**To:** design team
**Subject:** guide robot for metro stations

A metro operator has agreed to try our first robots in working stations. Its staff can't leave their posts to walk people to lifts and exits. We're a young company, so those first units must reach passengers soon, and we expect to change details once they have.

We need a free-standing, wheeled guide robot with a portrait touch screen. It talks, places video calls to staff, and leads a passenger to a place. The passenger walks behind it and must be able to read the screen on the way.

- About 20 a year. Mid-priced: cost matters, but it has to look finished.
- 1.2 m/s on level floor, and 8 hours on a charge at an average of 100 W.
- At most 750 mm wide and long, 1,650 mm high and 85 kg. It must turn right round in a passage 1 m wide.
- Ramps of 1:12 and lift-door sills 8 mm high. Floors are often wet.
- From full speed it stops within 0.8 m on a wet floor (friction 0.3). It must notice stairs, platform edges and a person lying down, taken as 200 mm high.
- Screen of at least 20 inches, its centre 850 to 1,100 mm above the floor. A 50 N push on the screen must not tip the robot.
- Dust, mop splashes and ceiling drips, but no rain.
- The public must not be able to open it. Staff must be able to change the battery, and to push a dead robot out of the way.
- The charging dock is already chosen. It has two sprung fingers, centred 124 and 150 mm above the floor, which reach 25 mm out from its face and carry 8 A. The robot docks by itself.

## Design

**What a station floor asks**

I assume 75 kg, or 736 N. A 1:12 ramp then pulls back with 736/12 = 61 N. A wet floor gives friction 0.3, and that limits climbing and stopping more than motor power does.

**Design decisions**

1. **The screen looks backward.** The passenger follows, so the screen faces the follower and the sensors lead at the other end. The lit area is 286 x 509, 23 inches, centred 960 high and leaning back 6.5 degrees.

2. **The driven wheels sit in the middle.** Two wheels 440 apart turn the body about its own centre, and its bumper corners sweep a circle of about 0.78 m. With the axle moved to one caster line, 224 off centre, they would sweep about 1.15 m and fail the 1 m passage. Four casters at the corners carry the rest.

3. **The driven wheels are sprung.** At the foot of a 1:12 ramp the leading casters stand 224/12 = 19 high, which lifts the middle by 9. Rigid wheels would hang in the air there. Each wheel therefore rides on a milled aluminium arm that lets it rise 12 and fall 18. A 103 N spring at the arm's tail, with the drive's own 6.2 kg, puts 103 x 220/140 + 61 = about 220 N on each tyre.

4. **The arm's pivot lies low, at 45.** Braking unloads the tyre by pivot height over arm length: 45/140 = 0.32 N for each newton. A pivot at axle height, 85, would cost 0.61. The low pivot leaves 220/(1 + 0.3 x 0.32) = 201 N on each tyre in a wet stop.

5. **The motors stand upright on right-angle gearboxes.** Motor, brake and encoder are 146 long. Laid along the axle, they would leave 4 mm for a gearbox between the arm and the centre line. The 20:1 gearbox turns 0.48 N m into 0.48 x 20 x 0.85 = 8 N m rated, and 15 at the driver's limit. The ramp with a 0.5 m/s² start needs (61 + 38) x 0.085/2 = 4.2 N m a wheel. At 1.2 m/s the motor runs at 2,700 rpm.

6. **Each wheel has its own bearings.** Hung on the gearbox, the tyre would load it 70 mm out. The dished wheel instead puts the tyre's middle 6 mm from the middle of the outer of two 6004 bearings, so the gearbox doesn't have to carry the tyre's load.

7. **The battery is low, behind its own door.** A 25.6 V, 40 Ah lithium iron phosphate pack holds 1,024 Wh, and the shift needs 800. It slides out on nylon strips. With it out, a hand reaches the motor plugs. Once its pivot pin and lower stop are out too, a whole drive drops out through the base plate.

8. **One scanner looks ahead, and ten sensors look for edges.** The scanner's plane is 172 high, so that it stays under the 200 of a lying person even with the leading casters on a sill. The scanner hangs head down: upright, it would reach 7 into the dock block's foot. Eight floor sensors ring the wheels, and two look at the floor about 0.79 m ahead of the casters. A second scanner at the screen end would cost a second slot across the battery door. I leave it out and hold the robot to 0.15 m/s that way.

9. **Two ways to stop.** The stop button, scanner, bumpers, floor sensors and door switches feed a safety controller. It opens the drive contactor and cuts the supply of brakes and gate drivers; either alone stops the motors. A key-locked handle behind the hatch on the leading side lifts both brakes by cable, so a dead robot rolls.

10. **The chassis carries the load and the shells only clothe it.** A load-bearing body would lose strength at every door. A 6 mm steel base plate, folded side frames and a 5 mm aluminium deck form a box, with a mast of four 30 x 30 profiles on top. A 50 N push at the screen's upper edge puts 50 x 0.807 = 40 N m on the mast's foot, where gussets spread it over screws 220 apart.

11. **The body's shells are vacuum formed.** Both base shells come off one tool and differ only in their cut openings. Injection moulds for pieces 650 wide would be slow to change after the trial and have only 20 robots a year to pay them back. The side seams have 3 degrees of draft to leave the tool.

12. **The doors show no lock.** Magnets hang each door, and two captive security screws hold it, reached aslant through the finger slots. A foam-faced header and a sill behind the hatch turn drips back outside.

**Making 20 a year**

- Shells and screen surround: formed ABS, routed and painted. Light band: formed polycarbonate.
- Head, lid, doors, ducts and bonding blocks: sintered nylon, since their hollows and bosses need no tool.
- Base plate, frames and battery holder: laser-cut steel, powder coated. Deck, computer tray, camera bracket and fan brackets: aluminium 5052, anodised.
- Arms and clevises: milled 6061. Housings, caps and wheels: turned 6061. Axles: turned C45 with ground seats.
- Bought: motors, gearboxes, casters, battery, display, computers, scanner, cameras, safety controller and switchgear.

**Leads that must move**

- Motor leads hang in a loop, so the arm can swing.
- Leads to the head pass through clips on the computer tray and climb on inside the mast; grommets line the deck's two round lead holes.
- The marker lamps and look-ahead sensors on the leading base shell plug into boxes on the deck. Each bumper has a coiled lead, so its shell can be drawn off before it is unplugged.

**Order of assembly**

1. Build each hub, then each drive, on the bench.
2. Screw casters and clevises under the bare base plate; lift the drives in from below and pin them.
3. Add bumper bars, mudguards, battery holder, side frames, cross beams and switchgear, then dock, scanner and battery.
4. Build the mast on the deck and lower both onto the frames.
5. Fit fans, display, speakers, computers and cameras.
6. Screw the bonding blocks home and glue the shells to them in place; the chassis is the fixture. Afterwards a shell comes off by its screws.
7. Hang the doors; fit head and lid. Test drives and stops with the wheels raised.

**Check against the brief**

- **Speed:** met, 1.2 m/s on the level. It is held to 0.6 m/s on slopes over 2 degrees.
- **Running time:** met, 1,024 Wh against 800, until the pack ages to 78%.
- **Size:** met, 648 wide, about 680 long over the bumpers, 1,500 high.
- **Mass:** 75 kg is an estimate, to be weighed.
- **Turning:** met, about 0.78 m.
- **Ramp:** met. At its foot each tyre keeps about 192 N, so wet grip is 2 x 0.3 x 192 = 115 N against 61.
- **Sill, dry:** not shown yet. The leading casters need about 118 N, and tyres standing against the sill need friction 0.47. Their dry grip is to be measured on station floors; below that they need the run-up too.
- **Sill, wet:** missed from a standstill with both tyres against it. With a run-up, to be tested before release. When stalled there, it warns the follower, backs off by itself and runs up again. Should the test fail, it must back off further and run up at 0.6 m/s: that carries 75 x 0.6²/2 = 13.5 J, and lifting both tyres by 8 takes 2 x 220 x 0.008 = 3.5 J.
- **Wet stop:** met by calculation, 1.2 x 0.15 + 1.2²/(2 x 1.6) = 0.63 m.
- **Edges:** met by geometry, seen 0.79 m ahead against a stop of 0.63 m. The beams meet the floor at only 16 degrees, so wet, shiny floors are to be tested.
- **Lying person:** met by geometry on a flat floor when leading, with 28 mm to spare. With the leading casters on a sill the plane stands 8 higher over them and climbs 8/448, 18 mm in a metre, to 172 + 8 + 18 = 198, only 2 under the person. A plane at 195 would reach 221 there and miss one. A scanner tilt of 0.1 degrees uses up those 2, so its bracket needs levelling shims, which aren't in the model yet. At a ramp's head it sees one only 28 x 12 = 336 ahead of the casters, 0.195 m ahead of the bumper. Going up at 0.6 m/s it can just stop in that, but it may start down at 1.2 m/s, which takes at least 0.63 m, so it must slow to 0.5 m/s before each descent. Uneven floors are to be tested, and so is the scanner's sight over the dock block, whose top lies 10 under the plane. Toward the screen side only the bumper notices one, by touch at 0.15 m/s.
- **Screen:** met, 23 inches at 960.
- **Talking, video calls and guiding:** the hardware is in the model; the functions are to be tested.
- **Push:** met by calculation. With its weight central and its springs ignored, it tips at about 736 x 0.199/1.213 = 120 N at the screen's upper edge. Two casters may start to lift near 50 N. The springs then let it rock about 5 degrees, and with its weight as high as 0.7 m it tips at 736 x (0.199 - 0.7 x 0.09)/1.213 = 83 N. A hard shove higher up would topple it. The small footprint costs that. Casters and hem at the 750 limit would only move the tipping edge from 0.199 to 0.199 + (0.750 - 0.680)/2 = 0.234, and a hard shove would still topple it, so I keep the footprint. Before release, shoves at head height are to be tested, and the operator must be told what force topples it and asked whether that will do; this stays open until it answers.
- **Dock:** the contacts fit. They are at 124 and 150, and lie 14 behind the bumper's face, within the fingers' reach. Docking by itself is to be tested.
- **Dust, drips and splashes:** open. Dust and splashes can enter by the base plate's windows and the openings round its drives, and drips by the lid's four microphone ports. Filters, splash guards and membranes must be added there, then tested.
- **Access for staff:** met for the battery, which has its own door. The brakes lift by hand, but the push it takes to turn the gearboxes is to be measured.
- **Keeping the public out:** met. Security screws lock both doors, and also hold the lid and the upper shell on the leading side, where a common key would open plain hexagon-socket screws.
- **Cost:** not costed, so a middling price isn't shown; parts and labour are to be priced before release.

design.py (build123d, millimetres) builds the pieces and their assembly, and ends with product, the parts list, where each made piece names the folder of its shop programs. Its other words: bodies: what moves as one, the first standing still; joins: how the copies of a body hold; joints: a tree, each at 0 in the pose drawn; stops: copies that meet at the end of a range; couples: gears, screws, belts and cables; rolls: how it runs on the floor; springs: their two ends; cables: drawn only; order: each copy with the way it comes from, and how far; show: about six seconds of the product at work; along: threaded on before the wire is fixed; yearly: how many are made in a year; spec: the ratings, loads, sizes and flows of such a product; drives: what moves each axis. Part 1 of 5:

FILE: design.py
"""Station guide robot: a bell-shaped body with a portrait screen, on two sprung drive wheels and four casters."""

import functools
import math
from bisect import bisect

from build123d import *


# ---------------------------------------------------------------- sizes of the outside
# The screen looks toward -y ("front"); the robot leads with its eyes, toward +y ("rear").
# Rows of the skin: height, half width, half depth
ROWS = [(0, 322, 325), (150, 324, 325), (250, 321, 321), (340, 309, 310), (405, 294, 296), (520, 264, 264), (650, 235, 228),
        (800, 216, 200), (1000, 202, 178), (1200, 192, 163), (1330, 185, 156), (1520, 176, 149)]
WALL, TRIM_WALL, BOND, TAPE, SEAM, SIDE_SEAM = 3, 2, 0.1, 0.2, 1, 0.6
DRAFT = 3  # of the formed shells at their side seams
HEM_Z, WAIST_Z, NECK_Z, LID_Z, TOP_Z, LID_R = 50, 405, 1329, 1472, 1500, 12
SCREEN_Y, SCREEN_Z, SCREEN_LEAN = -137, 960, 6.5
SCOOP_LENGTH, SCOOP_R, SCOOP_RIM, BROW_ANGLE, CHIN_ANGLE = 646, 8, 9, 68, 52
LIT, BEZEL = (286, 509), (334, 626, 2)
# The black surround's outline, seen square to the screen
SURROUND_TOP = [(0, 1321), (90, 1320), (135, 1318), (161, 1313), (173, 1304), (176, 1290)]
SURROUND_SIDE = [(176, 1290), (181, 1203), (187, 1048), (192, 892), (199, 733), (206, 638)]
SURROUND_FOOT = [(206, 638), (199, 612), (171, 593), (122, 576), (60, 566), (0, 564)]
SURROUND_WRAP, SURROUND_RIM, SURROUND_GAP = 13, 5, 0.5  # its sides reach so far behind the screen; taped to the flat bed, it rides clear of the shell's curves
TOOLING_HOLES = [(x, v) for x in (-120, 120) for v in (-292, 292)]  # under the bezel
BAND, BAND_Z, BAND_R, LAP = (504, 60), 330, 24, 9
LAMPS, LAMP_PITCH = 17, 23.5
LENS_D, LENS_HEAD, LENS_HOLE, LENS_SHANK, LENS_DIMPLE = 20, 2.5, 16, 4, 9
DOOR, DOOR_Z, DOOR_R, DOOR_GAP = (396, 198), 188, 14, 1.5
FINGER_W, DOOR_FINGER, HATCH_FINGER = 16, 136, 300
BUMPER, BUMPER_Z = (520, 34, 14), 69
SKIRT_W, SKIRT_Z, SKIRT_LAP = 430, 22, 13
HATCH_Z, HATCH_W = (470, 846), (300, 230)
PANEL, PANEL_Z, PANEL_R, PANEL_PROUD, PANEL_BEVEL = (220, 244), 1180, 20, 12, 10
CAMERA_Z, LOW_CAMERA_Z, CAMERA_SLOT = (1257, 1199), 290, (84, 21)
VOICE_Z, VOICE_HOLES, VOICE_PITCH, VOICE_D = 1125, 6, 8, 5
SCAN_SLOT, SLOT_Z = (586, 42), 185
SCAN_Z = 172  # the scanner's plane meets a lying person, 200 high, even with the leading casters on a sill
MARKER, MARKER_X, MARKER_Z = (120, 14), 165, 295
CONTACT, CONTACT_Z = (50, 14, 20), (124, 150)
VENT_Y, VENT_Z, VENT_D, VENT_PITCH = -60, 480, 6, 11
GRILLE_Y, GRILLE_Z, GRILLE_D, GRILLE_PITCH = -42, 1135, 4, 9
SIDE_SCREW_Z, PROP_SCREW_Z, SIDE_SCREW_Y = (430, 740, 1270), 1010, 16
EYES, EYES_Z, EYES_Y = (190, 92), 1408, 146
STOP_Z, STOP_SEAT_Y, COLLAR_D, COLLAR_H, MUSHROOM_D, STOP_TRAVEL = 1430, -150, 50, 10, 32, 4
STOP_HOLE = 22.3  # IEC 60947-5-1 panel hole
EYE_Z, EYE_D = 1364, 14

SHEET, BEND_R, FLANGE, FLANGE_HOLE = 2, 2, 24, 15
CLEAR = {3: 3.4, 4: 4.5, 5: 5.5, 6: 6.6, 8: 9, 10: 10.5}
PITCH = {3: 0.5, 4: 0.7, 5: 0.8, 6: 1, 8: 1.25, 10: 1.5, 16: 1, 22: 1}
CLINCH = {4: (5.4, 7.9), 5: (6.4, 8.7)}  # hole and body of self-clinching nuts
STANDOFF_D, STANDOFF_H, LONG_STANDOFF_H, PCB = 4.2, 8, 12, 1.6
MAGNET, STRIKE, STRIKE_PROUD = (12, 3), (16, 3), 2  # the strikes stand proud of a door, and locate it in its jambs
STRIKE_MOUTH, STRIKE_IN, STRIKE_END, DOOR_PAD = 20, 29, 38, (10, 1.2)  # set down on its pads, a door finds the mouths of the strikes' pockets
DOOR_SWITCH, SWITCH_END, SWITCH_GAP, SWITCH_FLOOR = (8, 30), 18, 1.8, 1  # it stands on the floor of its pocket, and senses a strike through that
PRINT_FIT, LOCATING_FIT = 0.5, 1  # play of printed pockets: for what is glued in, and for what comes and goes
CABLE_CLIP, CLIP_WAY, CLIP_AXIS = (30, 16, 11), (24, 7), 5.5
BUMPER_PLUG, BUMPER_PLUG_Y, LEAD_HOLE, LEAD_WAY = (20, 44, 16), 286, 18, (-64, 186)
BUMPER_LEAD, BUMPER_LEAD_HOLE = (80, 76), 12  # the plug of a sensing edge passes through the shell here
COIL_Y, COIL_R, COIL_PITCH, COIL_TURNS = 301, 9.5, 4, 10  # its coiled lead lets the shell come 250 off, and draws itself back under the bumper bar
SHELL_PLUG, SHELL_PLUG_AT = (28, 24, 14), (192, 203)
EARTH_AT, DECK_EARTH_AT, LUG_T, LUG_REACH, LUG_BARREL = (84, 186), (156, 236), 1, 14, (5, 7)
DOWEL, DOWEL_LENGTH, DOWEL_DEPTH, LONG_DOWEL_LENGTH = 4, 12, 10, 24  # ISO 2338
DOWEL_SLIP = 4.1  # a pivot block's two dowels are tight in the block, and slip into reamed holes in the base plate

PLATE, PLATE_Z, PLATE_R = (590, 570, 6), 100, 115
PLATE_WINDOWS = [((0, -159), (200, 146)), ((0, 88), (246, 64)), ((6, 180), (110, 34))]  # they save weight, and let the cooling air in
FLOOR = PLATE_Z + PLATE[2]
DECK, DECK_R = (536, 500, 5), 130
DECK_TOP = WAIST_Z + SEAM
DECK_Z = DECK_TOP - DECK[2]
FRAME_X, FRAME_LENGTH, FRAME_SCREW_Y, FRAME_NUT_Y = 268, 260, (-100, 0, 100), (-116, 0, 116)
FRAME_WINDOWS = [((0, 152), (200, 50)), ((-65, 342), (86, 56)), ((65, 342), (86, 56)), ((0, 232), (130, 44))]
GUARD_X, GUARD_Y, GUARD_Z = (194, 266), 96, 185
BEAM, BEAM_Z, BEAM_SCREWS, BEAM_THREAD = (40, 15), 280, 22, 16
BULKHEAD_Y, BULKHEAD_W, BULKHEAD_FOOT, BULKHEAD_SCREW_X, BULKHEAD_NUT_X = 150, 400, 230, (-80, 0, 80), (-170, -110, 110, 170)
BULKHEAD_WINDOWS = [((66, 314), (212, 128)), ((0, 170), (180, 68))]
HARNESS_HOLE, DECK_WAYS = 50, [(-128, 204), (128, 204)]
CASTER_X, CASTER_Y, CASTER_D, CASTER_W, TRAIL, CASTER_PLATE, CASTER_HOLES = 208, 224, 75, 25, 25, (60, 2), 48  # as far out as they swivel inside the hem
BAR_W, BAR_WEB_W, BAR_WEB_Y, BAR_WING_Y, BAR_Z, BAR_SCREW_X, BAR_PLAY = 430, 344, 258, 268, 80, (70, 160), 0.5
BAR_CLIP, BAR_WAY, BAR_WAY_D = (165, 283), (45, 272), 14

TRACK, WHEEL_D, WHEEL_W, RIM_D, RIM_WALL = 440, 170, 45, 150, 6
AXLE_Z = WHEEL_D / 2
ARM_X, ARM_T, PIVOT_Y, PIVOT_Z = 150, 30, 140, 45  # the pivot lies low, so that 1 N of traction moves only 0.3 N of the tyre's load
BUMP, DROOP = 5, 7.2  # degrees: the wheel rises 12 and falls 18; the foot of a 1:8 ramp takes 14
ARM_EYE = (PIVOT_Y, PIVOT_Z - AXLE_Z)
HUB_X = ARM_X + ARM_T  # the hub's sizes run outward from here
ARM_HUB_R, ARM_EYE_R, TAIL_END, TAIL_ROOT, TAIL_LOW, TAIL_TOP, ARM_WINDOW = 42, 16, -100, -52, 46.3, 63, (66, -12, 36)
PILOT_D, BOLT_CIRCLE, FRAME_60 = 50, 70, 60  # 60 mm servo flange
PIN_D, BUSH, BUSH_FLANGE, END_PLAY = 12, (14, 12), (20, 1), 0.1
CHEEK, CLEVIS_W, CLEVIS_FOOT, CLEVIS_BRIDGE, PIVOT_SCREWS = 14, 36, 14, 16, 22
FORK = ARM_T + 2 * (BUSH_FLANGE[1] + END_PLAY)
PIN_GRIP = FORK + 2 * CHEEK
PIN_HEAD, PIN_TIP, CLIP = (18, 3), 4, (9, 18.5, 1.1)  # DIN 6799
BEARING, SPACER, SHOULDER = (20, 42, 12), 12, 4  # 6004
HOUSING_FLANGE, HOUSING_D, HOUSING_BORE, SPIGOT = (82, 8), 56, 36, 5
STACK_END = SHOULDER + 2 * BEARING[2] + SPACER
CAP_SPIGOT, CAP_T, CAP_CIRCLE, CAP_BORE, SEAL = 2, 6, 49, 29, (25, 32, 4)
HOUSING_END = STACK_END + CAP_SPIGOT
WHEEL_SEAT, WHEEL_HUB = STACK_END + SPACER, (40, 20)
WHEEL_HOLES = (6, 24, 92)
AXLE_STUB, AXLE_COLLAR, AXLE_END = (14, -62), (25, -28), WHEEL_SEAT + WHEEL_HUB[1] - 0.5
WHEEL_KEY, GEAR_KEY = (6, 16, 3.5, 2.8), (5, 25, 3, 2.3)  # DIN 6885: width, length, depth in shaft and in hub
WHEEL_KEY_Z, GEAR_KEY_Z = WHEEL_SEAT + 9.5, -46
RATIO, MOTOR_X, MOTOR_Z, MOTOR_LENGTH, BRAKE_LENGTH, ENCODER_LENGTH = 20, 70, 150, 80, 38, 28
LEVER, LEVER_ROOT, LEVER_ARM, LEVER_Z, BOWDEN_D, RELEASE_STROKE = (10, 5), 22, 26, 9, 5, 10  # the hand release of a brake
SPRING_Y, SPRING_D, SPRING_WIRE, SPRING_COILS, SPRING_FREE, SPRING_FITTED = -80, 45, 3, 9, 183, 100  # 103 N, which puts 220 N on the tyre and leaves 300 N on the casters
SEAT_D, SEAT_T, SEAT_SPIGOT, BUFFER, BUFFER_STUD = 47, 4, (38, 8), (20, 15), 15
DROOP_STOP, DROOP_STOP_Y, DROOP_SCREWS, DROOP_SPACER = (48, 64, PLATE[2]), -100, [(-14, -21), (14, -21)], (12, 12)
SPRING_X, SPRING_Z = ARM_X + ARM_T / 2, AXLE_Z + TAIL_TOP + SEAT_T
PLUNGER_D, PLUNGER_TIP_Z, PLUNGER_FLANGE, PLUNGER_STEM, PLUNGER_THREAD = 20, 186.6, 6, 52, 44

BATTERY, BATTERY_Y = (260, 190, 165), -160
HOLDER_LEG, HOLDER_SCREW_Y, HOLDER_PLAY, HOLDER_TAB, HOLDER_WINDOW, HOLDER_SIDE_WINDOW = 130, (-246, -140), 1, (96, 32), (200, 70), (90, 124)
PAD, PAD_SQUEEZED = (20, HOLDER_TAB[0], 3), 2  # foam, on the holder's stop and on the clamp; nothing rubs while the pack slides
GLIDE, GLIDE_X = (20, 190, 1), 112  # the pack slides on two of these, clear of the screws' tips
BATTERY_Z = FLOOR + GLIDE[2]
BATTERY_TOP = BATTERY_Z + BATTERY[2]
CLAMP, CLAMP_SCREW_X, CLAMP_SET = (156, 28), 69, 2
BATTERY_PLUG, BATTERY_PLUG_X, BATTERY_PLUG_Z = (37, 16, 82), -98, 30
NOSE_Y, NOSE_W, NOSE_STEP_Z, NOSE_TIP_Y, NOSE_SCREW_X = 226, 80, 262, 288, (20, 58)
NOSE_FOOT = (140, 8, 48)  # its width, and the heights between which it narrows
SCANNER, SCANNER_EYE, SCANNER_HOLES = (60, 86, 60), 19, [(x, y) for x in (-22, 22) for y in (-32, -8)]
DEPTH_CAMERA, CAMERA_HOLES = (90, 25, 25), [(-22.5, 0), (22.5, 0)]
DOCK_FACE_Y, DOCK_BLOCK, DOCK_SCREWS, CONTACT_SCREWS = 305, (70, 48, 56), [(-20, 275), (20, 275)], 32
CLIFF, CLIFF_AT, CLIFF_EYE, CLIFF_HOLES = (44, 16, 16), (165, 288), 14, [(-14, 0), (14, 0)]
SIDE_CLIFF_AT, SIDE_CLIFF_TURN = (279, 208), 21  # outboard of casters and tyres; with the four at the ends they ring all the wheels
LOOKOUT_AT, LOOKOUT_DIP, LOOKOUT_TOE, LOOKOUT_WALL = (180, 220, 222), 16, 8, 3  # two more look out of the scanner slot, at the floor 787 ahead of the casters
RAIL, RAIL_AT, RAIL_SCREWS = (140, 35, 7.5), (-125, 320), 124  # top hat rail, EN 60715
CONTACTOR, CONTACTOR_X, RELAY, RELAY_X, END_STOP = (36, 85, 66), -150, (45, 99, 110), -106, (6, 46, 36)
BREAKER, BREAKER_FLANGE, BREAKER_AT, BREAKER_HOLES = (44, 44, 40), (48, 74, 4), (-72, 208), [(-14, -28), (14, 28)]

DRIVER_BOARD, DRIVER_Z, DRIVER_PROPS = (176, 84), 232, [(13, -37), (29, 37)]  # two more standoffs take the push of the plugs
POWER_BOARD, POWER_AT, FUSE_AT, FUSE_PEG = (140, 110), (27, 186), (57.6, -13), 2.4
SIGNAL_BOARD, SIGNAL_AT = (120, 90), (0, 10)
BOARD_EDGE, BOARD_HOLE = 5, 3.2
# The middle of each keyed socket on its board; on one board, only sockets of one voltage and pin order take the same plug
DRIVER_SOCKETS = {"supply": (-56, 14), "phases": (12, 33), "brake": (56, -12), "encoder": (28, -34), "can": (-28, -34), "feed": (0, -34)}
POWER_SOCKETS = {"battery": (54, -34), "drive": (54, 6), "dock": (14, -44), "earth": (-48, -47), "signal": (-63, 24), "interlock": (-8, 11),
                 **{name: (34 - 17 * k, 44) for k, name in enumerate(("safety", "display", "computer", "player", "router", "scanner"))}}
SIGNAL_SOCKETS = {**{name: (-42 + 14 * k, -38) for k, name in enumerate(("battery can", "left can", "", "lamps", "can", "right can")) if name},
                  **{name: (-42 + 14 * k, 38) for k, name in enumerate(("safety can", "left marker", "", "", "supply", "", "right marker")) if name},
                  "left fan": (-52, 0), "right fan": (52, 0)}
LAMP_SOCKET = (40, -240)
LAMP_BOARD_W, LAMP_BOARD_BACK, LAMP_BOARD_GAP = 410, -228, 18
LAMP_POSTS, LAMP_POST = [(-120, -238), (0, -238), (120, -238)], (7, 75)
LAMP_BOARD_TOP = DECK_Z - LAMP_POST[1]

POST, POST_SLOT, POST_LIP, POST_POCKET, POST_FLOOR, POST_CORE = 30, 8.2, 2.2, 16.5, 9, 6.8  # 30 x 30 profile, slot 8
POST_X, POST_Y, POST_THREAD = 115, (-25, 75), 24
TOP_PLATE, TOP_PLATE_R, TOP_WINDOW = (330, 230, 4), 50, (150, 120)
POST_LENGTH = NECK_Z - TOP_PLATE[2] - DECK_TOP
MAST_SIDE, MAST_BACK, MAST_MID = POST_X + POST / 2, POST_Y[1] + POST / 2, sum(POST_Y) / 2
SLOT_NUT, SLOT_NUT_NECK, SLOT_NUT_BALL = (13, 16, 3.8), (7.8, 1.8), 4
GUSSET, GUSSET_SCREW_Z, GUSSET_FOOT_Y = (270, 220), (450, 600), 110
DISPLAY, DISPLAY_SET = (312, 535, 38), 4.5
VESA = [(x, y) for x in (-50, 50) for y in (-50, 50)]  # VESA 100, M4
CARRIER_H, CARRIER_SCREW_Z, CARRIER_PIN_Z, CARRIER_SLOT = 250, (850, 1030), 940, 4.2
TRAY_Z, TRAY_SCREW_Z = (456, 980), (480, 870)
TRAY_CLIP_X, TRAY_CLIP_Z, MOTOR_CLIP_X = (-70, -34, 2, 71), 965, 190
PLATE_CLIP_Y, BULKHEAD_CLIP_X, FEED_Z = (-75, 30, 152), (-180, 40, 180), 226
DECK_CLIP_X, DECK_CLIP_Y, BEAM_CLIP_X = -80, (-20, 60), -220
COMPUTER, COMPUTER_AT = (190, 190, 55), (0, 575)
PLAYER, PLAYER_AT, PLAYER_HOLES = (115, 110, 40), (-38, 835), [(x, y) for x in (-37.5, 37.5) for y in (-37.5, 37.5)]  # VESA 75
ROUTER, ROUTER_AT, ROUTER_HOLES = (60, 85, 28), (64, 822), [(0, -28), (0, 28)]
BUTTONS, BUTTON_HOLE, BUTTON_TRAVEL = ("reset", "power"), 16.3, 2
BUTTON_AT, RELEASE_AT = [(-34, 725), (34, 725)], (0, 725)
CAMERA_BRACKET_Z, CAMERA_BRACKET_W, CAMERA_BRACKET_Y, CAMERA_SCREW_Z = (1090, 1280), 104, 140, (1110, 1260)
CASE_SOCKET = (9, 9, 7)
VOICE, VOICE_SCREWS = (52, 52, 25), [(-18, 0), (18, 0)]
SPEAKER, SPEAKER_EARS = (70, 70, 36), 88
FAN, FAN_HOLES, FAN_X, FAN_BRACKET_W, FAN_FOOT_Y = (80, 25), 71.5, 207, 90, 30  # 80 mm fan
FAN_GUARD = (9, 11.5)  # holes and their pitch
FAN_BORE, FAN_HOLE, FAN_SCREW, DUCT_GAP = 76, 4.3, (5, 12), 1.5
BLOCK_W, BLOCK_H, GLUE_PAD, NECK_PAD_H = 24, 30, 60, 40
SILL_SCREW, WAIST_SCREW, FOOT_SCREW, NECK_SCREW = (270, -170), (243, -170), (150, -205), (150, -45)
FOOT_PAD, LINER_Y, LINER_WALL, LINER_LIP = 6, 206, 2.5, 10
LUG, JAMB_T, JAMB_IN, JAMB_OUT, FINGER_DEPTH, RIB_H = (58, 24, 13), 9, 42, 22, 6, 14
FINGER_HOOK, FINGER_ROOM, FINGER_END = 12, 15, 52  # between the magnets, a finger slot runs on behind its door
LOCK_Z, LOCK_SLANT, LOCK_DEPTH = {"door": 222, "hatch": 658}, 40, 19  # there a captive screw lies out of sight, and a key reaches it aslant through the slot
LOCK_LUG, LOCK_PLAY, LOCK_SCREW, LOCK_THREAD, LOCK_TURNS = (12, 16, 5), 2.2, 12, 6, 12
HEADER, HEADER_LAP, SILL, SILL_DAM = (270, 32, 6), 16, (330, 27, 6), 12  # they lap behind the hatch's top and foot
HATCH_SEAL, HATCH_SEAL_DROP, SEAL_SQUEEZED = (250, 6, 3), 7, 2
BACKING_T, BACKING_WEB, BACKING_PLAY = 4, 6, 0.3
SEAM_POST_W, SEAM_POST_Z, SEAM_POST_SCREW_Z = 40, (HEM_Z - 2.5, DECK_Z - 3), (295, 365)
SEAM_PROP_W, SEAM_PROP_Z, SEAM_PROP_SCREW_Z, SEAM_PROP_FOOT = 28, (860, 1160), (900, 980), 6
REST_W, REST_Z, REST_LIP, REST_PLAY = 40, (WAIST_Z - 22, WAIST_Z + 14), 6, 0.5
HEAD_SCREWS, HEAD_LUG = [(x, y) for x in (-70, 70) for y in (-100, 100)], (24, 5)
LID_SCREWS, LID_BOSS, LID_SINK, LID_COUNTERBORE = [(x, y) for x in (-140, 140) for y in (-100, 100)], 18, 3, (9, 4)
LID_HOLE = 5  # wide for its M4 screw, since lid and head shrink differently in printing
LID_RIB, LID_RIB_AT = (2.5, 12), 60
FACE_DISPLAY = (184, 86, 6)
VIDEO_BOARD, VIDEO_Y, VIDEO_SCREWS = 32, -134, [(-13, 13), (13, 13)]
MIC_D, MIC_Z, MIC_SCREWS, MIC_PORTS = 70, 1491, [(-20, 0), (20, 0)], 64

SCREEN = Plane((0, SCREEN_Y, SCREEN_Z), x_dir=(1, 0, 0), z_dir=(0, -math.cos(math.radians(SCREEN_LEAN)), math.sin(math.radians(SCREEN_LEAN))))
UPRIGHT = Pos(SCREEN.origin) * Rot(SCREEN_LEAN, 0, 0) * Pos(-SCREEN.origin)
DISPLAY_BACK = SCREEN.offset(-DISPLAY_SET - DISPLAY[2])
BOTTOM, TOP = (Align.CENTER, Align.CENTER, Align.MIN), (Align.CENTER, Align.CENTER, Align.MAX)
HANDS = (-1, 1)


# ---------------------------------------------------------------- the skin
@functools.cache
def slopes(i):
    """The slope at each row of a natural spline through column i."""
    h = [b[0] - a[0] for a, b in zip(ROWS, ROWS[1:])]
    rate = [(b[i] - a[i]) / step for a, b, step in zip(ROWS, ROWS[1:], h)]
    m = [0] * len(ROWS)
    for _ in range(40):
        inner = [(h[k] * (3 * rate[k - 1] - m[k - 1]) + h[k - 1] * (3 * rate[k] - m[k + 1])) / (2 * (h[k - 1] + h[k])) for k in range(1, len(h))]
        m = [(3 * rate[0] - m[1]) / 2, *inner, (3 * rate[-1] - m[-2]) / 2]
    return m


@functools.cache
def girth(z):
    """Half width and half depth of the skin at height z."""
    k = min(max(bisect([r[0] for r in ROWS], z) - 1, 0), len(ROWS) - 2)
    h = ROWS[k + 1][0] - ROWS[k][0]
    t = (z - ROWS[k][0]) / h
    return [(1 + 2 * t) * (1 - t) ** 2 * ROWS[k][i] + t * (1 - t) ** 2 * h * slopes(i)[k]
            + t * t * (3 - 2 * t) * ROWS[k + 1][i] + t * t * (t - 1) * h * slopes(i)[k + 1] for i in (1, 2)]


def level(x, y, z):
    """Zero on the front half of the skin, negative inside: a rounded square with crowned faces and drafted sides."""
    a, b = girth(z)
    u, v = abs(x) / a, -y / b
    lean = 5 * math.tan(math.radians(DRAFT)) * b / a
    return (u ** 2 + u ** 8) / 2 + lean * v + (1 - lean) * v ** 4 - 1


def root(f, low, high):
    """Where f, rising from low to high, passes zero."""
    for _ in range(32):
        mid = (low + high) / 2
        low, high = (mid, high) if f(mid) < 0 else (low, mid)
    return low


def normal(x, y, z):
    steps = ((0.01, 0, 0), (0, 0.01, 0), (0, 0, 0.01))
    return Vector(*(level(x + i, y + j, z + k) - level(x - i, y - j, z - k) for i, j, k in steps)).normalized()


def on_front(x, z, offset=0):
    """The tangent plane of the front skin at x, z, moved out by offset."""
    y = -root(lambda d: level(x, -d, z), 0, 400)
    n = normal(x, y, z)
    return Plane(Vector(x, y, z) + n * offset, x_dir=Vector(0, 0, 1).cross(n), z_dir=n)


def on_side(hand, y, z, offset=0):
    """The same on the right (1) or left (-1) side, at y of the front half."""
    x = hand * root(lambda d: level(d, y, z), 0, 400)
    n = normal(x, y, z)
    return Plane(Vector(x, y, z) + n * offset, x_dir=Vector(0, 0, 1).cross(n), z_dir=n)


def rib(z, offset, spans=28):
    """The front half of the skin's outline at height z, offset outward."""
    a, b = girth(z)
    points = []
    for k in range(spans + 1):
        c, s = a * math.cos(math.pi * k / spans), -b * math.sin(math.pi * k / spans)
        r = root(lambda r: level(r * c, r * s, z), 0.9, 1.5)
        n = normal(r * c, r * s, z)
        out = offset / (n.X ** 2 + n.Y ** 2)
        points.append(Vector(r * c + out * n.X, r * s + out * n.Y if 0 < k < spans else 0, z))
    return Edge.make_spline(points, parameters=list(range(spans + 1)))


def heights(z0, z1):
    count = max(round((z1 - z0) / 45), 4)
    return [z0 + (z1 - z0) * k / count for k in range(count + 1)]


@functools.cache
def half_body(z0, z1, offset, back=0):
    """The solid front half of the body, offset outward; back carries it on past the side seams."""
    wires = []
    for z in heights(z0, z1):
        edge = rib(z, offset)
        right, left, flare = edge @ 0, edge @ 1, back * math.tan(math.radians(DRAFT))
        corners = [left, left + Vector(-flare, back, 0), right + Vector(flare, back, 0), right] if back else [left, right]
        wires.append(Wire([edge, *(Edge.make_line(p, q) for p, q in zip(corners, corners[1:]))]))
    return Solid.make_loft(wires)


@functools.cache
def half_wall(z0, z1, outer, inner):
    """The front half of a wall between two offsets of the skin."""
    wires = []
    for z in heights(z0, z1):
        a, b = rib(z, outer), rib(z, inner)
        wires.append(Wire([a, Edge.make_line(a @ 1, b @ 1), b, Edge.make_line(b @ 0, a @ 0)]))
    return Solid.make_loft(wires)


@functools.cache
def scoop(offset, sunk=0):
    """What is hollowed out of the body for the screen: a flat bed between a brow and a chin."""
    bed, reach = offset - sunk - BEZEL[2] - BOND - TRIM_WALL - TAPE, 130
    top = SCOOP_LENGTH / 2 - offset * math.tan(math.radians(BROW_ANGLE / 2))
    foot = -SCOOP_LENGTH / 2 + offset * math.tan(math.radians(CHIN_ANGLE / 2))
    with BuildPart() as part:
        with BuildSketch(Plane(SCREEN.origin, x_dir=SCREEN.y_dir, z_dir=(1, 0, 0))) as profile:
            Polygon((foot, bed), (top, bed), (top + reach / math.tan(math.radians(BROW_ANGLE)), bed + reach),
                    (foot - reach / math.tan(math.radians(CHIN_ANGLE)), bed + reach), align=None)
            fillet(profile.vertices().group_by(Axis.Y)[0], SCOOP_R - offset)
        extrude(amount=300, both=True)
    return part.part


@functools.cache
def scooped(z0, z1, offset, back=0, radius=SCOOP_RIM, sunk=0):
    """The upper front half of the body with the scoop, whose rim is rounded."""
    with BuildPart() as part:
        add(half_body(z0, z1, offset, back))
        add(scoop(offset, sunk), mode=Mode.SUBTRACT)
        rim = next(wire for face in part.faces() for wire in face.inner_wires())
        fillet(rim.edges(), radius + offset)
    return part.part


@functools.cache
def whole_body(z0, z1, offset):
    ribs = [rib(z, offset) for z in heights(z0, z1)]
    return Solid.make_loft([Wire([edge, edge.rotate(Axis.Z, 180)]) for edge in ribs])


# ---------------------------------------------------------------- outlines on the skin, drawn in x and z
def prism(outline):
    """An outline, taken through the front half."""
    return Solid.extrude(Plane.XZ * outline.face(), (0, -400, 0))


def window(size, z, radius, grow=0, x=0):
    with BuildSketch(mode=Mode.PRIVATE) as outline:
        with Locations((x, z)):
            if 2 * radius >= size[1]:
                SlotOverall(size[0] + 2 * grow, size[1] + 2 * grow)
            else:
                RectangleRounded(size[0] + 2 * grow, size[1] + 2 * grow, radius + grow)
    return outline.sketch


def slot(size, z, grow=0, x=0):
    return window(size, z, size[1] / 2, grow, x)


def surround_outline():
    with BuildSketch(mode=Mode.PRIVATE) as outline:
        with BuildLine():
            side = Spline(*SURROUND_SIDE)
            Spline(*SURROUND_TOP, tangents=((1, 0), side % 0), tangent_scalars=(1, 1))
            Spline(*SURROUND_FOOT, tangents=(side % 1, (-1, 0)), tangent_scalars=(1, 1))
            mirror(about=Plane.YZ)
        make_face()
    return outline.sketch


def display_opening():
    return window((DISPLAY[0] + 8, DISPLAY[1] + 6), SCREEN_Z - 1, 6)


def hatch_edge(z):
    """Half the hatch's width at height z."""
    return (HATCH_W[0] + (HATCH_W[1] - HATCH_W[0]) * (z - HATCH_Z[0]) / (HATCH_Z[1] - HATCH_Z[0])) / 2


def door_edge(z):
    return DOOR[0] / 2


def strip_along(edge, z0, z1, inward, outward, radius, hand):
    """A band that follows the side of a door."""
    with BuildSketch(mode=Mode.PRIVATE) as outline:
        corners = [(edge(z0) - inward, z0), (edge(z0) + outward, z0), (edge(z1) + outward, z1), (edge(z1) - inward, z1)]
        Polygon(*[(hand * x, z) for x, z in corners][::hand], align=None)
        fillet(outline.vertices(), radius)
    return outline.sketch


def hatch_outline(gap=0):
    with BuildSketch(mode=Mode.PRIVATE) as outline:
        z0, z1 = HATCH_Z[0] + gap, HATCH_Z[1] - gap
        Polygon((gap - hatch_edge(z0), z0), (hatch_edge(z0) - gap, z0), (hatch_edge(z1) - gap, z1), (gap - hatch_edge(z1), z1), align=None)
        fillet(outline.vertices(), DOOR_R - gap)
    return outline.sketch


# Each door: its side, its lower and upper end, the length of its finger slots
DOORS = {"door": (door_edge, DOOR_Z - DOOR[1] / 2, DOOR_Z + DOOR[1] / 2, DOOR_FINGER), "hatch": (hatch_edge, *HATCH_Z, HATCH_FINGER)}


def finger_slot(which, hand, outward):
    edge, z0, z1, length = DOORS[which]
    return strip_along(edge, (z0 + z1 - length) / 2, (z0 + z1 + length) / 2, FINGER_W, outward, 6, hand)


def finger_hollow(which, hand, wall=0):
    edge, z0, z1, _ = DOORS[which]
    return strip_along(edge, z0 + FINGER_END - wall, z1 - FINGER_END + wall, FINGER_W + FINGER_HOOK + wall, wall, 6 + wall, hand)


def strike_spot(which, hand, z):
    return on_front(hand * (DOORS[which][0](z) - STRIKE_IN), z, -WALL - STRIKE_PROUD)


def magnet_spots(which, hand):
    """Where a door's strikes meet the magnets of its jambs."""
    _, z0, z1, _ = DOORS[which]
    return [strike_spot(which, hand, z) for z in (z0 + STRIKE_END, z1 - STRIKE_END)]


def switch_spots(which, hand):
    """Where a fifth strike faces the door's switch, on the robot's left."""
    _, z0, z1, _ = DOORS[which]
    side, z = {"door": (-1, z1 - SWITCH_END), "hatch": (1, z0 + SWITCH_END)}[which]
    return [strike_spot(which, hand, z)] if hand == side else []


def lock_seat(which, hand):
    """Where a door's lug lies on its jamb: z points out through the finger slot, x away from the door's skin."""
    z = LOCK_Z[which]
    mouth = on_front(hand * (DOORS[which][0](z) - FINGER_W / 2), z, -WALL / 2)
    side, slant = mouth.x_dir * hand, math.radians(LOCK_SLANT)
    out = mouth.z_dir * math.cos(slant) + side * math.sin(slant)
    return Plane(mouth.origin - out * LOCK_DEPTH, x_dir=side * math.cos(slant) - mouth.z_dir * math.sin(slant), z_dir=out)


def lock_block(which, hand, grow, z0, z1):
    """A door's lug, or the room or the boss for it; it runs on through the skin."""
    return lock_seat(which, hand) * brick((-30, LOCK_LUG[0] / 2 + grow), (-LOCK_LUG[1] / 2 - grow, LOCK_LUG[1] / 2 + grow), (z0, z1))


def base_rear_openings():
    return {"scanner slot": slot(SCAN_SLOT, SLOT_Z), "camera slot": slot(DEPTH_CAMERA, LOW_CAMERA_Z, 1),
            **{f"marker slot {k + 1}": slot(MARKER, MARKER_Z, x=hand * MARKER_X) for k, hand in enumerate(HANDS)},
            **{f"contact slot {k + 1}": slot(CONTACT, z, 1) for k, z in enumerate(CONTACT_Z)}}


def honeycomb(pitch, rings=3):
    return [(pitch * (i + j / 2), pitch * j * math.sqrt(3) / 2) for i in range(-rings, rings + 1) for j in range(-rings, rings + 1) if abs(i + j) <= rings]


def vent_holes():
    """Place and diameter of each hole of the fan vents and speaker grilles."""
    fields = ((VENT_Y, VENT_Z, VENT_D, VENT_PITCH), (GRILLE_Y, GRILLE_Z, GRILLE_D, GRILLE_PITCH))
    return [(on_side(hand, y + dy, z + dz), d) for hand in HANDS for y, z, d, pitch in fields for dz, dy in honeycomb(pitch)]


def side_screw_holes():
    return [(on_side(hand, -SIDE_SCREW_Y, z), CLEAR[4]) for hand in HANDS for z in (*SIDE_SCREW_Z, PROP_SCREW_Z)]


def bumper_lead_hole():
    return [(on_front(*BUMPER_LEAD), BUMPER_LEAD_HOLE)]


def lamp_spots(offset=-WALL - BOND):
    return [on_front((k - LAMPS // 2) * LAMP_PITCH, BAND_Z, offset) for k in range(LAMPS)]


def pierce(holes):
    """Round holes square to the skin."""
    add([Solid.make_cylinder(d / 2, 16, place.offset(-10)) for place, d in holes], mode=Mode.SUBTRACT)


def bore(place, d, depth):
    """A flat-bottomed hole into a plane's face."""
    add(Solid.make_cylinder(d / 2, depth + 1, place.offset(-depth)), mode=Mode.SUBTRACT)


def brick(x, y, z):
    """A block between two values of each of x, y and z."""
    return Solid.make_box(*(abs(b - a) for a, b in (x, y, z)), Plane((min(x), min(y), min(z))))


# ---------------------------------------------------------------- shells and what is bonded to them
# Rear pieces are drawn as front ones and turned half round.
def side_seams():
    """Half of the gap between a front and a rear shell."""
    return brick((-400, 400), (-SIDE_SEAM / 2, 10), (0, TOP_Z))


def make_base_front_shell():
    with BuildPart() as part:
        add(half_wall(HEM_Z, WAIST_Z, 0, -WALL))
        add([side_seams(), prism(window(BAND, BAND_Z, BAND_R)), prism(window(DOOR, DOOR_Z, DOOR_R))], mode=Mode.SUBTRACT)
        pierce(bumper_lead_hole())
    return part.part


def make_base_rear_shell():
    with BuildPart() as part:
        add(half_wall(HEM_Z, WAIST_Z, 0, -WALL))
        add([side_seams(), *map(prism, base_rear_openings().values())], mode=Mode.SUBTRACT)
        pierce(bumper_lead_hole())
    return part.part


def make_upper_front_shell():
    z0, z1 = DECK_TOP, NECK_Z - SEAM / 2
    with BuildPart() as part:
        add(scooped(z0, z1, 0))
        add(scooped(z0 - 5, z1 + 5, -WALL, 5), mode=Mode.SUBTRACT)
        add([side_seams(), prism(display_opening())], mode=Mode.SUBTRACT)
        pierce(vent_holes())
    return part.part


def make_upper_rear_shell():
    with BuildPart() as part:
        add(half_wall(DECK_TOP, NECK_Z - SEAM / 2, 0, -WALL))
        add([side_seams(), prism(hatch_outline()), prism(window(PANEL, PANEL_Z, PANEL_R, -LAP))], mode=Mode.SUBTRACT)
        pierce(side_screw_holes())
    return part.part


def surround_body(offset, past, back=0):
    """The body round the screen, turned so that the screen stands upright."""
    return UPRIGHT * scooped(SURROUND_FOOT[-1][1] - past, SURROUND_TOP[0][1] + past, offset, back, SURROUND_RIM, SURROUND_GAP - TAPE)


def surround_holes():
    return [(Plane((x, SCREEN_Y, SCREEN_Z + v), z_dir=(0, -1, 0)), CLEAR[5]) for x, v in TOOLING_HOLES]


def make_surround():
    with BuildPart() as part:
        add(surround_body(SURROUND_GAP + TRIM_WALL, 25))
        add(surround_body(SURROUND_GAP, 30, 5), mode=Mode.SUBTRACT)
        add(prism(surround_outline()), mode=Mode.INTERSECT)
        add(prism(display_opening()), mode=Mode.SUBTRACT)
        split(bisect_by=Plane.XZ.offset(-SCREEN_Y - SURROUND_WRAP), keep=Keep.TOP)
        pierce(surround_holes())
    return part.part


def make_bezel():
    with BuildPart() as part:
        with BuildSketch():
            RectangleRounded(*BEZEL[:2], 8)
            RectangleRounded(LIT[0] + 2, LIT[1] + 2, 1, mode=Mode.SUBTRACT)
        extrude(amount=BEZEL[2])
    return part.part


def make_light_band():
    """Smoked strip behind the base shell's opening; it carries the lamp lenses."""
    half_w, half_h = BAND[0] / 2 + LAP, BAND[1] / 2 + LAP
    with BuildPart() as part:
        add(half_wall(BAND_Z - half_h, BAND_Z + half_h, -WALL - BOND, -WALL - BOND - TRIM_WALL))
        add(brick((-half_w, half_w), (-400, 0), (0, WAIST_Z)), mode=Mode.INTERSECT)
        pierce([(spot, LENS_HOLE) for spot in lamp_spots()])
    return part.part


def make_lamp_lens():
    with BuildPart() as part:
        Cylinder(LENS_D / 2, LENS_HEAD, align=BOTTOM)
        Cylinder(LENS_HOLE / 2 - 0.05, LENS_SHANK, align=TOP)
        rims = part.edges().filter_by(GeomType.CIRCLE).sort_by(Axis.Z)
        chamfer(rims[-1], 1)
        chamfer(rims[0], 0.5)
        with Locations((0, 0, LENS_HEAD)):
            Cone(0, LENS_DIMPLE / 2, LENS_DIMPLE / 2 / math.tan(math.radians(59)), align=TOP, mode=Mode.SUBTRACT)
    return part.part


def door_leaf(which, outline, rib_x):
    """A flush leaf with finger slots, two pads to stand on, ribs behind, pockets for its strikes, and two lugs for its screws."""
    _, z0, z1, _ = DOORS[which]
    with BuildSketch(mode=Mode.PRIVATE) as padded:
        add(outline)
        with Locations(*[(hand * rib_x, z0 + DOOR_GAP) for hand in HANDS]):
            Rectangle(DOOR_PAD[0], 2 * DOOR_PAD[1])
    ribs = [brick((x - 1.5, x + 1.5), (-400, 0), (z0 + 20, z1 - 20)) for x in (-rib_x, 0, rib_x)]
    ribs += [brick((-rib_x, rib_x), (-400, 0), (z - 1.5, z + 1.5)) for z in (z0 + 30, (z0 + z1) / 2, z1 - 30)]
    with BuildPart(mode=Mode.PRIVATE) as part:
        add(half_wall(z0, z1, 0, -WALL - RIB_H))
        add(half_body(z0 - 5, z1 + 5, -WALL, 5).cut(*ribs), mode=Mode.SUBTRACT)
        add(prism(padded.sketch), mode=Mode.INTERSECT)
        for hand in HANDS:
            add(prism(finger_slot(which, hand, 10)), mode=Mode.SUBTRACT)
            for spot in magnet_spots(which, hand) + switch_spots(which, hand):
                bore(spot.reverse(), STRIKE[0] + PRINT_FIT, STRIKE[1])
            add(lock_block(which, hand, 0, 0, LOCK_LUG[2]) & half_body(z0, z1, -WALL / 2))
            drill(lock_seat(which, hand), [(0, 0)], CLEAR[4], LOCK_LUG[2])
    return part.part


DIAGONAL = 45  # battery door and skirt lie across the diagonal of the printer's chamber


def make_battery_door():
    with BuildPart() as part:
        add(door_leaf("door", window(DOOR, DOOR_Z, DOOR_R, -DOOR_GAP), 148), rotation=(0, 0, DIAGONAL))
    return part.part


def make_hatch():
    with BuildPart() as part:
        add(door_leaf("hatch", hatch_outline(DOOR_GAP), 60))
    return part.part


JAMB_Z = {"door": (FLOOR + 3, DOORS["door"][2] - 4), "hatch": (HATCH_Z[0] + 4, HATCH_Z[1] - HEADER_LAP - BOND)}


def jamb_outline(which, hand, grow=0):
    z0, z1 = JAMB_Z[which]
    return strip_along(DOORS[which][0], z0 - grow, z1 + grow, JAMB_IN + grow, JAMB_OUT + grow, 5 + grow, hand)


def make_jamb(which, hand):
    """Bonded behind a door's side: its seat, its magnets, its switch, the floor of its finger slot and the boss for its screw"""
    z0, z1 = JAMB_Z[which]
    with BuildPart() as part:
        add(half_wall(z0 - 5, z1 + 5, -WALL - BOND, -WALL - JAMB_T))
        add(lock_block(which, hand, LOCK_PLAY + WALL, -LOCK_SCREW - 1, LOCK_LUG[2] + WALL) & half_body(z0, z1, -2 * WALL - 1))
        add(prism(jamb_outline(which, hand)), mode=Mode.INTERSECT)
        add(half_wall(z0 - 5, z1 + 5, -2 * WALL, -2 * WALL - FINGER_ROOM) & prism(finger_hollow(which, hand, WALL)))
        add(half_wall(z0 - 8, z1 + 8, 0, -WALL - FINGER_DEPTH) & prism(finger_slot(which, hand, 0)), mode=Mode.SUBTRACT)
        add(half_wall(z0 - 8, z1 + 8, 0, -WALL - FINGER_ROOM) & prism(finger_hollow(which, hand)), mode=Mode.SUBTRACT)
        add(lock_block(which, hand, LOCK_PLAY, 0, LOCK_DEPTH - 2 * WALL), mode=Mode.SUBTRACT)
        insert_hole(lock_seat(which, hand), 4)
        for spot in magnet_spots(which, hand):
            add(Solid.make_cone((STRIKE[0] + LOCATING_FIT) / 2, (2 * STRIKE_MOUTH - STRIKE[0] - LOCATING_FIT) / 2, 2 * STRIKE_PROUD, spot), mode=Mode.SUBTRACT)
            bore(spot, MAGNET[0] + PRINT_FIT, MAGNET[1])
        for spot in switch_spots(which, hand):
            bore(spot.offset(STRIKE_PROUD), STRIKE_MOUTH - 1, STRIKE_PROUD + SWITCH_GAP - SWITCH_FLOOR)
            drill(spot.offset(-SWITCH_GAP).reverse(), [(0, 0)], DOOR_SWITCH[0] + PRINT_FIT, JAMB_T)
    return part.part


def behind_skin(size, z, outer, inner):
    """A level strip between two offsets of the skin."""
    return half_wall(z - size[1], z + size[1], outer, inner) & prism(window(size, z, min(5, size[1] / 3)))


def make_hatch_header():
    """Bonded behind the hatch's top gap; its foam strip turns water back onto the outside"""
    with BuildPart() as part:
        add(behind_skin(HEADER, HATCH_Z[1] - HEADER_LAP + HEADER[1] / 2, -WALL - BOND, -WALL - HEADER[2]))
        add(behind_skin((HATCH_SEAL[0] + 2, HATCH_SEAL[1] + 2), HATCH_Z[1] - HATCH_SEAL_DROP, 0, -WALL - SEAL_SQUEEZED), mode=Mode.SUBTRACT)
    return part.part


def make_hatch_seal():
    with BuildPart() as part:
        add(behind_skin(HATCH_SEAL, HATCH_Z[1] - HATCH_SEAL_DROP, HATCH_SEAL[2] - WALL - SEAL_SQUEEZED, -WALL - SEAL_SQUEEZED))
    return part.part


def make_hatch_sill():
    """Bonded behind the hatch's foot and to both jambs: a dam, so that what runs down the gaps leaves by the lowest one"""
    with BuildPart() as part:
        add(behind_skin(SILL, HATCH_Z[0] + SILL_DAM - SILL[1] / 2, -WALL - BOND, -WALL - SILL[2]))
        add([prism(jamb_outline("hatch", hand, BOND)) for hand in HANDS], mode=Mode.SUBTRACT)
    return part.part


def make_strike():
    with BuildPart() as part:
        Cylinder(STRIKE[0] / 2, STRIKE[1], align=BOTTOM)
    return part.part


def make_sensor_panel():
    """A raised, bevelled cover over the cameras and the speaker."""
    z0, z1 = PANEL_Z - PANEL[1] / 2 - 5, PANEL_Z + PANEL[1] / 2 + 5
    with BuildPart() as part:
        add(half_wall(z0, z1, PANEL_PROUD, BOND))
        add(prism(window(PANEL, PANEL_Z, PANEL_R)), mode=Mode.INTERSECT)
        chamfer(part.faces().sort_by(SortBy.AREA)[-2:].sort_by(Axis.Y)[0].edges(), PANEL_BEVEL)
        add(half_wall(z0, z1, PANEL_PROUD - WALL, -WALL) & prism(window(PANEL, PANEL_Z, PANEL_R, -PANEL_BEVEL - WALL)), mode=Mode.SUBTRACT)
        with BuildSketch(Plane.XZ):
            add([slot(CAMERA_SLOT, z) for z in CAMERA_Z])
            with Locations((0, VOICE_Z)), GridLocations(VOICE_PITCH, VOICE_PITCH, VOICE_HOLES, VOICE_HOLES):
                Circle(VOICE_D / 2)
        extrude(amount=400, mode=Mode.SUBTRACT)
    return part.part


def lookout(hand):
    """The back of a cliff sensor that looks ahead: z is its beam, and x points inward."""
    x, y, z = LOOKOUT_AT
    return Plane((hand * x, -y, z), x_dir=(-hand, 0, 0), z_dir=(0, -1, 0)).rotated((LOOKOUT_DIP, 0, 0)).rotated((0, 0, hand * LOOKOUT_TOE))


def make_scanner_liner(hand):
    """Closes the scanner slot on one side of the scanner; a cliff sensor looks out through its roof"""
    z0, z1 = SLOT_Z - SCAN_SLOT[1] / 2, SLOT_Z + SCAN_SLOT[1] / 2
    x, seat = (hand * (NOSE_W / 2 + 2), hand * 400), lookout(hand)
    with BuildPart() as part:
        add(half_body(z0 - LINER_LIP, z1 + LINER_LIP, -WALL - BOND))
        add(half_body(z0 - LINER_LIP - 5, z1 + LINER_LIP + 5, -WALL - LINER_WALL) - brick(x, (-400, 0), (z0 - LINER_WALL, z1 + LINER_WALL)), mode=Mode.SUBTRACT)
        add(seat * brick((-CLIFF[0] / 2, CLIFF[0] / 2), (-hand * CLIFF[1] / 2, hand * 1.5 * CLIFF[1]), (-LOOKOUT_WALL, 0)))
        add(brick(x, (-400, -LINER_Y), (0, WAIST_Z)), mode=Mode.INTERSECT)
        add(brick((-400, 400), (-400, -LINER_Y - LINER_WALL), (z0, z1)), mode=Mode.SUBTRACT)
        drill(seat.offset(-LOOKOUT_WALL), CLIFF_HOLES, CLEAR[3], LOOKOUT_WALL)
        drill(seat.offset(CLIFF[2]), [(0, 0)], CLIFF_EYE, 62)
    return part.part


def insert_hole(place, d):
    """For a heat-set insert, with room under it for the screw's tip."""
    bore(place, d + 1, 2 * d + 3)


def glue_pad(x, y, z):
    """A flange that lies against a shell's inside, between two values of each of x, y and z."""
    return half_wall(min(z) - 10, max(z) + 10, -WALL - BOND, -2 * WALL) & brick(x, y, z)


def make_side_block(hand, screw, face_z, up, pad_h=GLUE_PAD):
    """Screwed to a plate that lies against its face at face_z, and bonded to a shell's side"""
    x, y = screw
    z = sorted((face_z, face_z + up * pad_h))
    with BuildPart() as part:
        add(brick((hand * (x - BLOCK_W / 2), hand * 400), (y - BLOCK_W / 2, y + BLOCK_W / 2), (face_z, face_z + up * BLOCK_H)))
        fillet(part.edges().filter_by(Axis.Z), 4)
        add(half_body(z[0] - 10, z[1] + 10, -WALL - 1), mode=Mode.INTERSECT)
        add(glue_pad((0, hand * 400), (y - GLUE_PAD / 2, y + GLUE_PAD / 2), z))
        insert_hole(Plane((hand * x, y, face_z), z_dir=(0, 0, -up)), 5)
    return part.part


def make_sill_block(hand):
    return make_side_block(hand, SILL_SCREW, FLOOR, 1)


def make_waist_block(hand):
    return make_side_block(hand, WAIST_SCREW, DECK_Z, -1)


def make_neck_block(hand):
    return make_side_block(hand, NECK_SCREW, NECK_Z - TOP_PLATE[2], -1, NECK_PAD_H)


def make_foot_block(hand):
    """Stands the upper front shell on the deck"""
    x, y = hand * FOOT_SCREW[0], FOOT_SCREW[1]
    with BuildPart() as part:
        with BuildSketch(Plane.YZ.offset(x)):
            Polygon((-330, DECK_TOP), (y + 12, DECK_TOP), (y + 12, DECK_TOP + FOOT_PAD), (y - 12, DECK_TOP + FOOT_PAD),
                    (y - 45, DECK_TOP + BLOCK_H), (-330, DECK_TOP + BLOCK_H), align=None)
        extrude(amount=BLOCK_W / 2, both=True)
        add(half_body(DECK_TOP - 10, DECK_TOP + GLUE_PAD + 10, -WALL - 1), mode=Mode.INTERSECT)
        add(glue_pad((x - GLUE_PAD / 2, x + GLUE_PAD / 2), (-400, 0), (DECK_TOP, DECK_TOP + GLUE_PAD)))
        bore(Plane((x, y, DECK_TOP + FOOT_PAD)), CLEAR[5], FOOT_PAD)
    return part.part


def seam_backing(hand, width, z, web):
    """A strip that laps behind both shells at a side seam, on a web whose outline runs in x and z from its foot to its head."""
    outline = Face(Wire.make_polygon([(hand * x, h) for x, h in (*web, (400, web[-1][1]), (400, web[0][1]))]))
    rib = Solid.extrude(Plane.XZ * outline, (0, -BACKING_WEB / 2, 0))
    with BuildPart(mode=Mode.PRIVATE) as part:
        add(half_body(z[0] - 5, z[1] + 5, -WALL - BACKING_PLAY))
        add(half_body(z[0] - 10, z[1] + 10, -WALL - BACKING_PLAY - BACKING_T, 5) - rib, mode=Mode.SUBTRACT)
        add(brick((0, hand * 400), (-width / 2, 0), z), mode=Mode.INTERSECT)
        mirror(about=Plane.XZ)
    return part.part

def make_seam_post():
    """The right one. It stands against the side frame; its toe keeps the base shells level, and they lean on it when they are pushed"""
    x, edge, hem = FRAME_X + SHEET, PLATE[0] / 2 + 0.5, round(girth(HEM_Z)[0])
    foot, top = SEAM_POST_Z
    with BuildPart() as part:
        add(seam_backing(1, SEAM_POST_W, SEAM_POST_Z, [(hem - 12, foot), (edge, PLATE_Z - 8), (edge, FLOOR + 8), (x, FLOOR + 80), (x, top)]))
        add(brick((hem - WALL - BACKING_T, hem - 1.5), (-12, 12), (foot, HEM_Z - BACKING_PLAY)))
        for z in SEAM_POST_SCREW_Z:
            add(brick((x, x + 16), (-12, 12), (z - 10, z + 10)))
            insert_hole(Plane((x, 0, z), z_dir=(-1, 0, 0)), 5)
    return part.part


def prop_screw(hand):
    """The outside of the upper rear shell, where a screw goes through it into a seam prop."""
    return Plane(Rot(0, 0, 180) * on_side(-hand, -SIDE_SCREW_Y, PROP_SCREW_Z).location)


def make_seam_prop(hand):
    """Screwed to the mast; it backs the upper shells' side seam between two lugs, and takes a screw of the rear one"""
    x, (foot, top), (low, high) = MAST_SIDE + SHEET, SEAM_PROP_Z, SEAM_PROP_SCREW_Z
    clear = MAST_SIDE + SPEAKER[2] + 4
    with BuildPart() as part:
        add(seam_backing(hand, SEAM_PROP_W, SEAM_PROP_Z, [(clear + 20, foot), (x, low - 15), (x, high + 15), (clear, GRILLE_Z - SPEAKER_EARS / 2), (clear + 10, top)]))
        add(brick((hand * x, hand * (x + SEAM_PROP_FOOT)), (POST_Y[0] - 10, BACKING_WEB / 2), (low - 15, high + 15)))
        seat = prop_screw(hand).offset(-WALL - BACKING_PLAY / 2)
        add(seat * brick((-SIDE_SCREW_Y * (hand > 0) - 6 * (hand < 0), SIDE_SCREW_Y * (hand < 0) + 6 * (hand > 0)), (-LUG[1] / 2, LUG[1] / 2), (-LUG[2], -1)))
        add(Solid.make_cylinder(6, LUG[2], seat.offset(-LUG[2])))
        insert_hole(seat, 4)
        for z in SEAM_PROP_SCREW_Z:
            bore(Plane((hand * (x + SEAM_PROP_FOOT), POST_Y[0], z), z_dir=(hand, 0, 0)), CLEAR[5], SEAM_PROP_FOOT)
    return part.part


def make_waist_rest():
    """Bonded in the middle of a base shell, which hangs on the deck by its lip; it leads a push on that shell, or on the one above, into the deck's edge"""
    x, edge = (-REST_W / 2, REST_W / 2), -DECK[1] / 2 - REST_PLAY
    with BuildPart() as part:
        add(half_body(REST_Z[0] - 10, REST_Z[1] + 10, -WALL - BOND))
        add(brick(x, (-400, edge), REST_Z), mode=Mode.INTERSECT)
        add(half_wall(WAIST_Z, REST_Z[1] + 5, 0, -WALL - REST_PLAY), mode=Mode.SUBTRACT)
        with BuildSketch(Plane.YZ):
            Polygon((edge, REST_Z[0]), (edge, DECK_Z - REST_LIP), (edge - 30, REST_Z[0]), align=None)
            Polygon((edge, DECK_TOP + WALL), (edge, REST_Z[1]), (edge - 30, REST_Z[1]), align=None)
        extrude(amount=REST_W, both=True, mode=Mode.SUBTRACT)
        with BuildSketch(Plane.YZ):
            Polygon((edge, DECK_TOP), (edge + REST_LIP - 2, DECK_TOP), (edge + REST_LIP, DECK_TOP + 1.5), (edge + REST_LIP, DECK_TOP + WALL), (edge, DECK_TOP + WALL), align=None)
        extrude(amount=REST_W / 2, both=True)
    return part.part


def make_fan_duct(hand):
    """Bonded round a vent; it takes the fan's air to the holes, and keeps fingers off the blades"""
    with BuildPart() as part:
        with BuildSketch(Plane((hand * (FAN_X + FAN[1] + DUCT_GAP), VENT_Y, VENT_Z), z_dir=(hand, 0, 0))):
            Circle(FAN_BORE / 2 + WALL)
            Circle(FAN_BORE / 2, mode=Mode.SUBTRACT)
        extrude(amount=80)
        add(half_body(VENT_Z - FAN[0], VENT_Z + FAN[0], -WALL - BOND), mode=Mode.INTERSECT)
    return part.part


LUG_SCREW = Plane((SIDE_SCREW_Y, 0, -SIDE_SCREW_Y * math.tan(math.radians(DRAFT)))).rotated((0, DRAFT, 0))


def make_seam_lug():
    """Bonded across the side seam of the upper front shell; the rear shell is screwed to it"""
    half, fall = LUG[0] / 2, LUG[0] / 2 * math.tan(math.radians(DRAFT))
    with BuildPart() as part:
        with BuildSketch(Plane.XZ):
            Polygon((-half, -LUG[2]), (half, -LUG[2]), (half, -fall - 2), (half - 4, -fall + 0.2), (0, 0), (4 - half, -fall + 0.2), (-half, -fall - 2), align=None)
        extrude(amount=LUG[1] / 2, both=True)
        bore(LUG_SCREW, 5, LUG[2])
    return part.part


def make_bumper():
    """Rubber sensing edge, bent to the hem."""
    width, height, proud = BUMPER
    with BuildPart() as part:
        add(half_wall(BUMPER_Z - height / 2, BUMPER_Z + height / 2, proud, BOND))
        outer = part.edges().filter_by(lambda e: e.geom_type != GeomType.LINE and e.length > width).sort_by(SortBy.LENGTH)[-2:]
        fillet(outer, 7)
        add(prism(window((width, height + 2), BUMPER_Z, 9)), mode=Mode.INTERSECT)
    return part.part


def make_skirt():
    """The black lip under the front bumper, which keeps toes out; it is bonded behind the hem."""
    with BuildSketch(mode=Mode.PRIVATE) as outline:
        with Locations((0, HEM_Z)):
            Ellipse(SKIRT_W / 2, HEM_Z - SKIRT_Z)
            Rectangle(SKIRT_W, 2 * (HEM_Z - SKIRT_Z), align=(Align.CENTER, Align.MIN))
    with BuildPart(mode=Mode.PRIVATE) as lip:
        add(half_wall(SKIRT_Z - 5, HEM_Z + SKIRT_LAP, -BACKING_PLAY, -2 * WALL))
        add(half_wall(HEM_Z - BACKING_PLAY, HEM_Z + SKIRT_LAP + 5, WALL, -WALL - BOND), mode=Mode.SUBTRACT)
        add(prism(outline.sketch), mode=Mode.INTERSECT)
    with BuildPart() as part:
        add(lip.part, rotation=(0, 0, DIAGONAL))
    return part.part


def make_marker(hand):
    """LED strip with a flange, which fills a slot of the rear base shell; its socket is on its back."""
    z0, z1 = MARKER_Z - 20, MARKER_Z + 20
    with BuildPart() as part:
        add(half_wall(z0, z1, 0, -WALL - 4))
        add(prism(slot(MARKER, MARKER_Z, 5, hand * MARKER_X)), mode=Mode.INTERSECT)
        add(half_wall(z0 - 5, z1 + 5, 2, -WALL - BOND) - prism(slot(MARKER, MARKER_Z, -0.3, hand * MARKER_X)), mode=Mode.SUBTRACT)
        with Locations(on_front(hand * MARKER_X, MARKER_Z, -WALL - 5)):
            Box(*CASE_SOCKET)
    return part.part


# ---------------------------------------------------------------- head
STOP_SEAT = Plane((0, STOP_SEAT_Y, STOP_Z), x_dir=(1, 0, 0), z_dir=(0, -1, 0))
VIDEO_SEAT = Plane((0, VIDEO_Y, EYE_Z), x_dir=(-1, 0, 0), z_dir=(0, 1, 0))
EYE_SEAT = Plane((0, EYES_Y - TRIM_WALL, EYES_Z), x_dir=(-1, 0, 0), z_dir=(0, 1, 0))
STOP_PANEL, LEDGE = 4, 16
